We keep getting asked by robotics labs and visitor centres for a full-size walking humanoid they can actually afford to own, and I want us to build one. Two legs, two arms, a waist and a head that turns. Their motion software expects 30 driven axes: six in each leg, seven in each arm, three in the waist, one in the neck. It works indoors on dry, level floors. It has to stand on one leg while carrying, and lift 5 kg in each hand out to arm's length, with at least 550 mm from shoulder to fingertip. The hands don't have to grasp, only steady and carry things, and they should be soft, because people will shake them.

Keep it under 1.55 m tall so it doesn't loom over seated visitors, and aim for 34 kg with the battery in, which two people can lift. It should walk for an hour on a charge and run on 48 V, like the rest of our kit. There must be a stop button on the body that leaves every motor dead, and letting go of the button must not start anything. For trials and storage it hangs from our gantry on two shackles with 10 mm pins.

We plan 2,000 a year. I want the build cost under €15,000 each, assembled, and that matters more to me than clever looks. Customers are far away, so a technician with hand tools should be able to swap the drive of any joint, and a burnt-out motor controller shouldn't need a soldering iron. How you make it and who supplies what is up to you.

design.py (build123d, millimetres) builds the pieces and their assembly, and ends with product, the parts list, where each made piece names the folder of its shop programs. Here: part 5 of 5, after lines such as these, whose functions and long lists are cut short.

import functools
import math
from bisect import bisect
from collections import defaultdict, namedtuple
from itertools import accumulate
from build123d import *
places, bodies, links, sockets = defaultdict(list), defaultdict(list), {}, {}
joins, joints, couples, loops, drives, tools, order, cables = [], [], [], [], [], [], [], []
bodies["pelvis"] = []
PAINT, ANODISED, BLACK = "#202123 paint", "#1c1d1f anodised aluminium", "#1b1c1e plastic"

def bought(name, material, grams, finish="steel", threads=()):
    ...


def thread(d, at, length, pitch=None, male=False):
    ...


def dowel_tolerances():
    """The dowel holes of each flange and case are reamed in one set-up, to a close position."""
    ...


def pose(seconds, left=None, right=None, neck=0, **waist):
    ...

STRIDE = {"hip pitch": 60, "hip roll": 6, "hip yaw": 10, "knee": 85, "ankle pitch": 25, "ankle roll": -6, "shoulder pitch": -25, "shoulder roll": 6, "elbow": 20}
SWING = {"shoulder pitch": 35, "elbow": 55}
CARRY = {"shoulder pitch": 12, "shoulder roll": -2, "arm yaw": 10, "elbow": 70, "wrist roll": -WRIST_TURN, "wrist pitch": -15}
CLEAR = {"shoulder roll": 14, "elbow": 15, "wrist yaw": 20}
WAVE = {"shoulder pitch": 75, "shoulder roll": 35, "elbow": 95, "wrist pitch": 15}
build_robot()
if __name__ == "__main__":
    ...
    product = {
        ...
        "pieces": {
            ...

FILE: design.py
            "Main fuse": bought("MIDI fuse 58 V 60 A in its holder", "PBT-GF30 V0", 20, BLACK),
            "Control fuse": bought("blade fuse 58 V 3 A in its holder", "PBT-GF30 V0", 6, BLACK),
            "Battery socket": bought("blind-mate battery connector with floating contacts, 2 x 60 A and 2 x 10 A", "PBT-GF30 V0", 14, BLACK),
            "Converter": bought("fused DC-DC converter 48 V to 12 V 40 W", "aluminium", 45, BLACK),
            "Computer": bought("single-board computer 12 V 15 W with six CAN ports, an enable output, two analogue inputs, heat sink and fan",
                               "aluminium", 180, BLACK),
            "Inertial sensor": bought("inertial sensor, six axes, USB 5 V 0.3 W", "ABS", 10, BLACK),
            "Camera bar": bought("camera bar with four lenses, USB 5 V 2 W", "ABS", 35, BLACK),
            "Loudspeaker": bought("loudspeaker with amplifier, USB 5 V 3 W", "ABS", 25, BLACK),
            "Top foam": bought("self-adhesive foam pad 4.5 mm", "foam", 6, "black rubber"),
            "End foam": bought("self-adhesive foam pad 3 mm", "foam", 2, "black rubber"),
            "Main switch": bought("snap-in rocker switch 60 V DC 10 A", "PA6", 12, BLACK),
            "Stop button": bought("emergency stop button 16 mm, normally closed, 60 V 3 A", "PA6", 20, "#c0281e plastic", [thread(16, Location(), 14, 1, True)]),
            "Button nut": bought("panel nut M16x1", "brass", 3, "steel", [thread(16, Pos(0, 0, 4), 4, 1)]),
            "Charge socket": bought("panel charge socket 54.6 V 5 A", "brass", 5, BLACK, [thread(8, Location(), 8, 0.75, True)]),
            "Socket nut": bought("panel nut M8x0.75", "brass", 1, "steel", [thread(8, Pos(0, 0, 2.5), 2.5, 0.75)]),
        },
        "tolerances": dowel_tolerances(),
        "bodies": bodies,
        "joins": joins,
        "joints": joints,
        "couples": couples,
        "loops": loops,
        "drives": drives,
        "tools": tools,
        "balances": True,  # unpowered, and in trials, it hangs on a gantry by the two eyes beside its neck
        # 48 V pack, 60 A peak -> battery socket -> main fuse 60 A -> two contactors 80 A -> XT60 -> power board, in single cores of 8 mm2;
        #   the minus goes straight from the socket to the XT60. Braking charges the pack.
        # With a contactor open or the pack full, the power board's chopper puts the brake resistor on the rail from 56.5 V down to 55.3 V:
        #   17 A, 970 W in pulses, by a 10 A fuse, an XT30 and a twin lead. A driver that is cut off from it by a fuse shorts its phases at 58 V.
        #   A chopper that stays on for 0.7 s opens both contactors at once, and so does the resistor's thermostat.
        # When the rail dies, each driver board turns on its lower transistors, whose gates a small capacitor holds, and so shorts its motor's phases.
        # When a winding's thermistor reads 20 K short of its maker's limit, the controller lowers the loads, or a raised foot.
        # 48 V drive rail: six branches on the power board, each with its fuse, its XT30 (2+2) plug and its own CAN bus ended with 120 ohms:
        #   each leg, 30 A: hip pitch -> hip roll -> hip yaw -> knee -> ankle pitch -> ankle roll
        #   each arm, 10 A: shoulder pitch -> shoulder roll -> arm yaw -> elbow -> wrist roll -> wrist pitch -> wrist yaw
        #   waist, 2 x 10 A: left crank -> yaw; right crank, and from the same plug the neck
        # The branch leads have two FEP power cores and a twisted CAN pair: 2.5 mm2 at 6 mm across, 1.5 at 5, 1 at 4 and 0.5 at 3.
        # Each fuse suits the thinnest lead behind it. Peak torque comes at low speed, where a bridge draws a fraction of its phase current (55 A in size A)
        #   from the rail. Walking takes about 4 A a leg; the controller holds a leg to its plugs' 15 A rms and 30 A peak, and the pack to 30 A and 60 A.
        # The last drive of each branch has a plug with the bus's second 120 ohms in its free socket.
        # Each motor and its thermistor plug into their own driver board by a flat lead, and the output's sensor (3.3 V) by another;
        #   the rotor's encoder is on that board. The servos of wrists and neck have all these inside.
        # There are no brakes.
        # 48 V control rail, 1 A, from ahead of the contactors: control fuse 3 A -> main switch -> power board, and from there by twin leads
        #   to the converter, and round the stop loop: stop button -> the board's latch -> precharge and two timers.
        #   The coils are fed by brake thermostat -> a timer for each contactor -> its coil; the timers open 2 s after the latch drops.
        #   Whatever cuts that feed drops the latch as well, so nothing closes again by itself when the thermostat has cooled.
        # Nothing lies across the contactors, so the main switch and the stop both leave the drive rail dead. Releasing the button starts nothing:
        #   the computer must set the latch anew. It reads loop and rail, and drops the latch by its enable line, all in the CAN buses' cable.
        # The latch charges the rail through 10 ohms, and the contactors close only when the rail is up. It refuses to set
        #   if the lead between them is live before that, or rises with the rail: one of them has then stuck.
        # 12 V rail, 3 A: converter -> computer and its fan. 5 V USB rail, 2 A: computer -> inertial sensor, cameras, loudspeaker.
        # Charging, 54.6 V 5 A: charge socket -> twin lead -> battery socket -> the pack's fuse and protection board.
        "cables": cables,
        "order": order,
        "show": [pose(0.9, STRIDE, SWING, neck=-10, yaw=10), pose(0.6), pose(0.9, SWING, STRIDE, neck=10, yaw=-10), pose(1.0, CARRY, CARRY, pitch=10),
                 pose(1.2, CARRY, CARRY, neck=20, yaw=45), pose(1.5, CLEAR, WAVE | {"arm yaw": -30, "wrist yaw": 25}, neck=-20, roll=8),
                 pose(0.7, CLEAR, WAVE | {"arm yaw": 20, "wrist yaw": -25}, neck=-20, roll=8), pose(1.3)],
        "spec": {"grams": 34000, "size": [None, None, 1375], "volts": 48},
    }
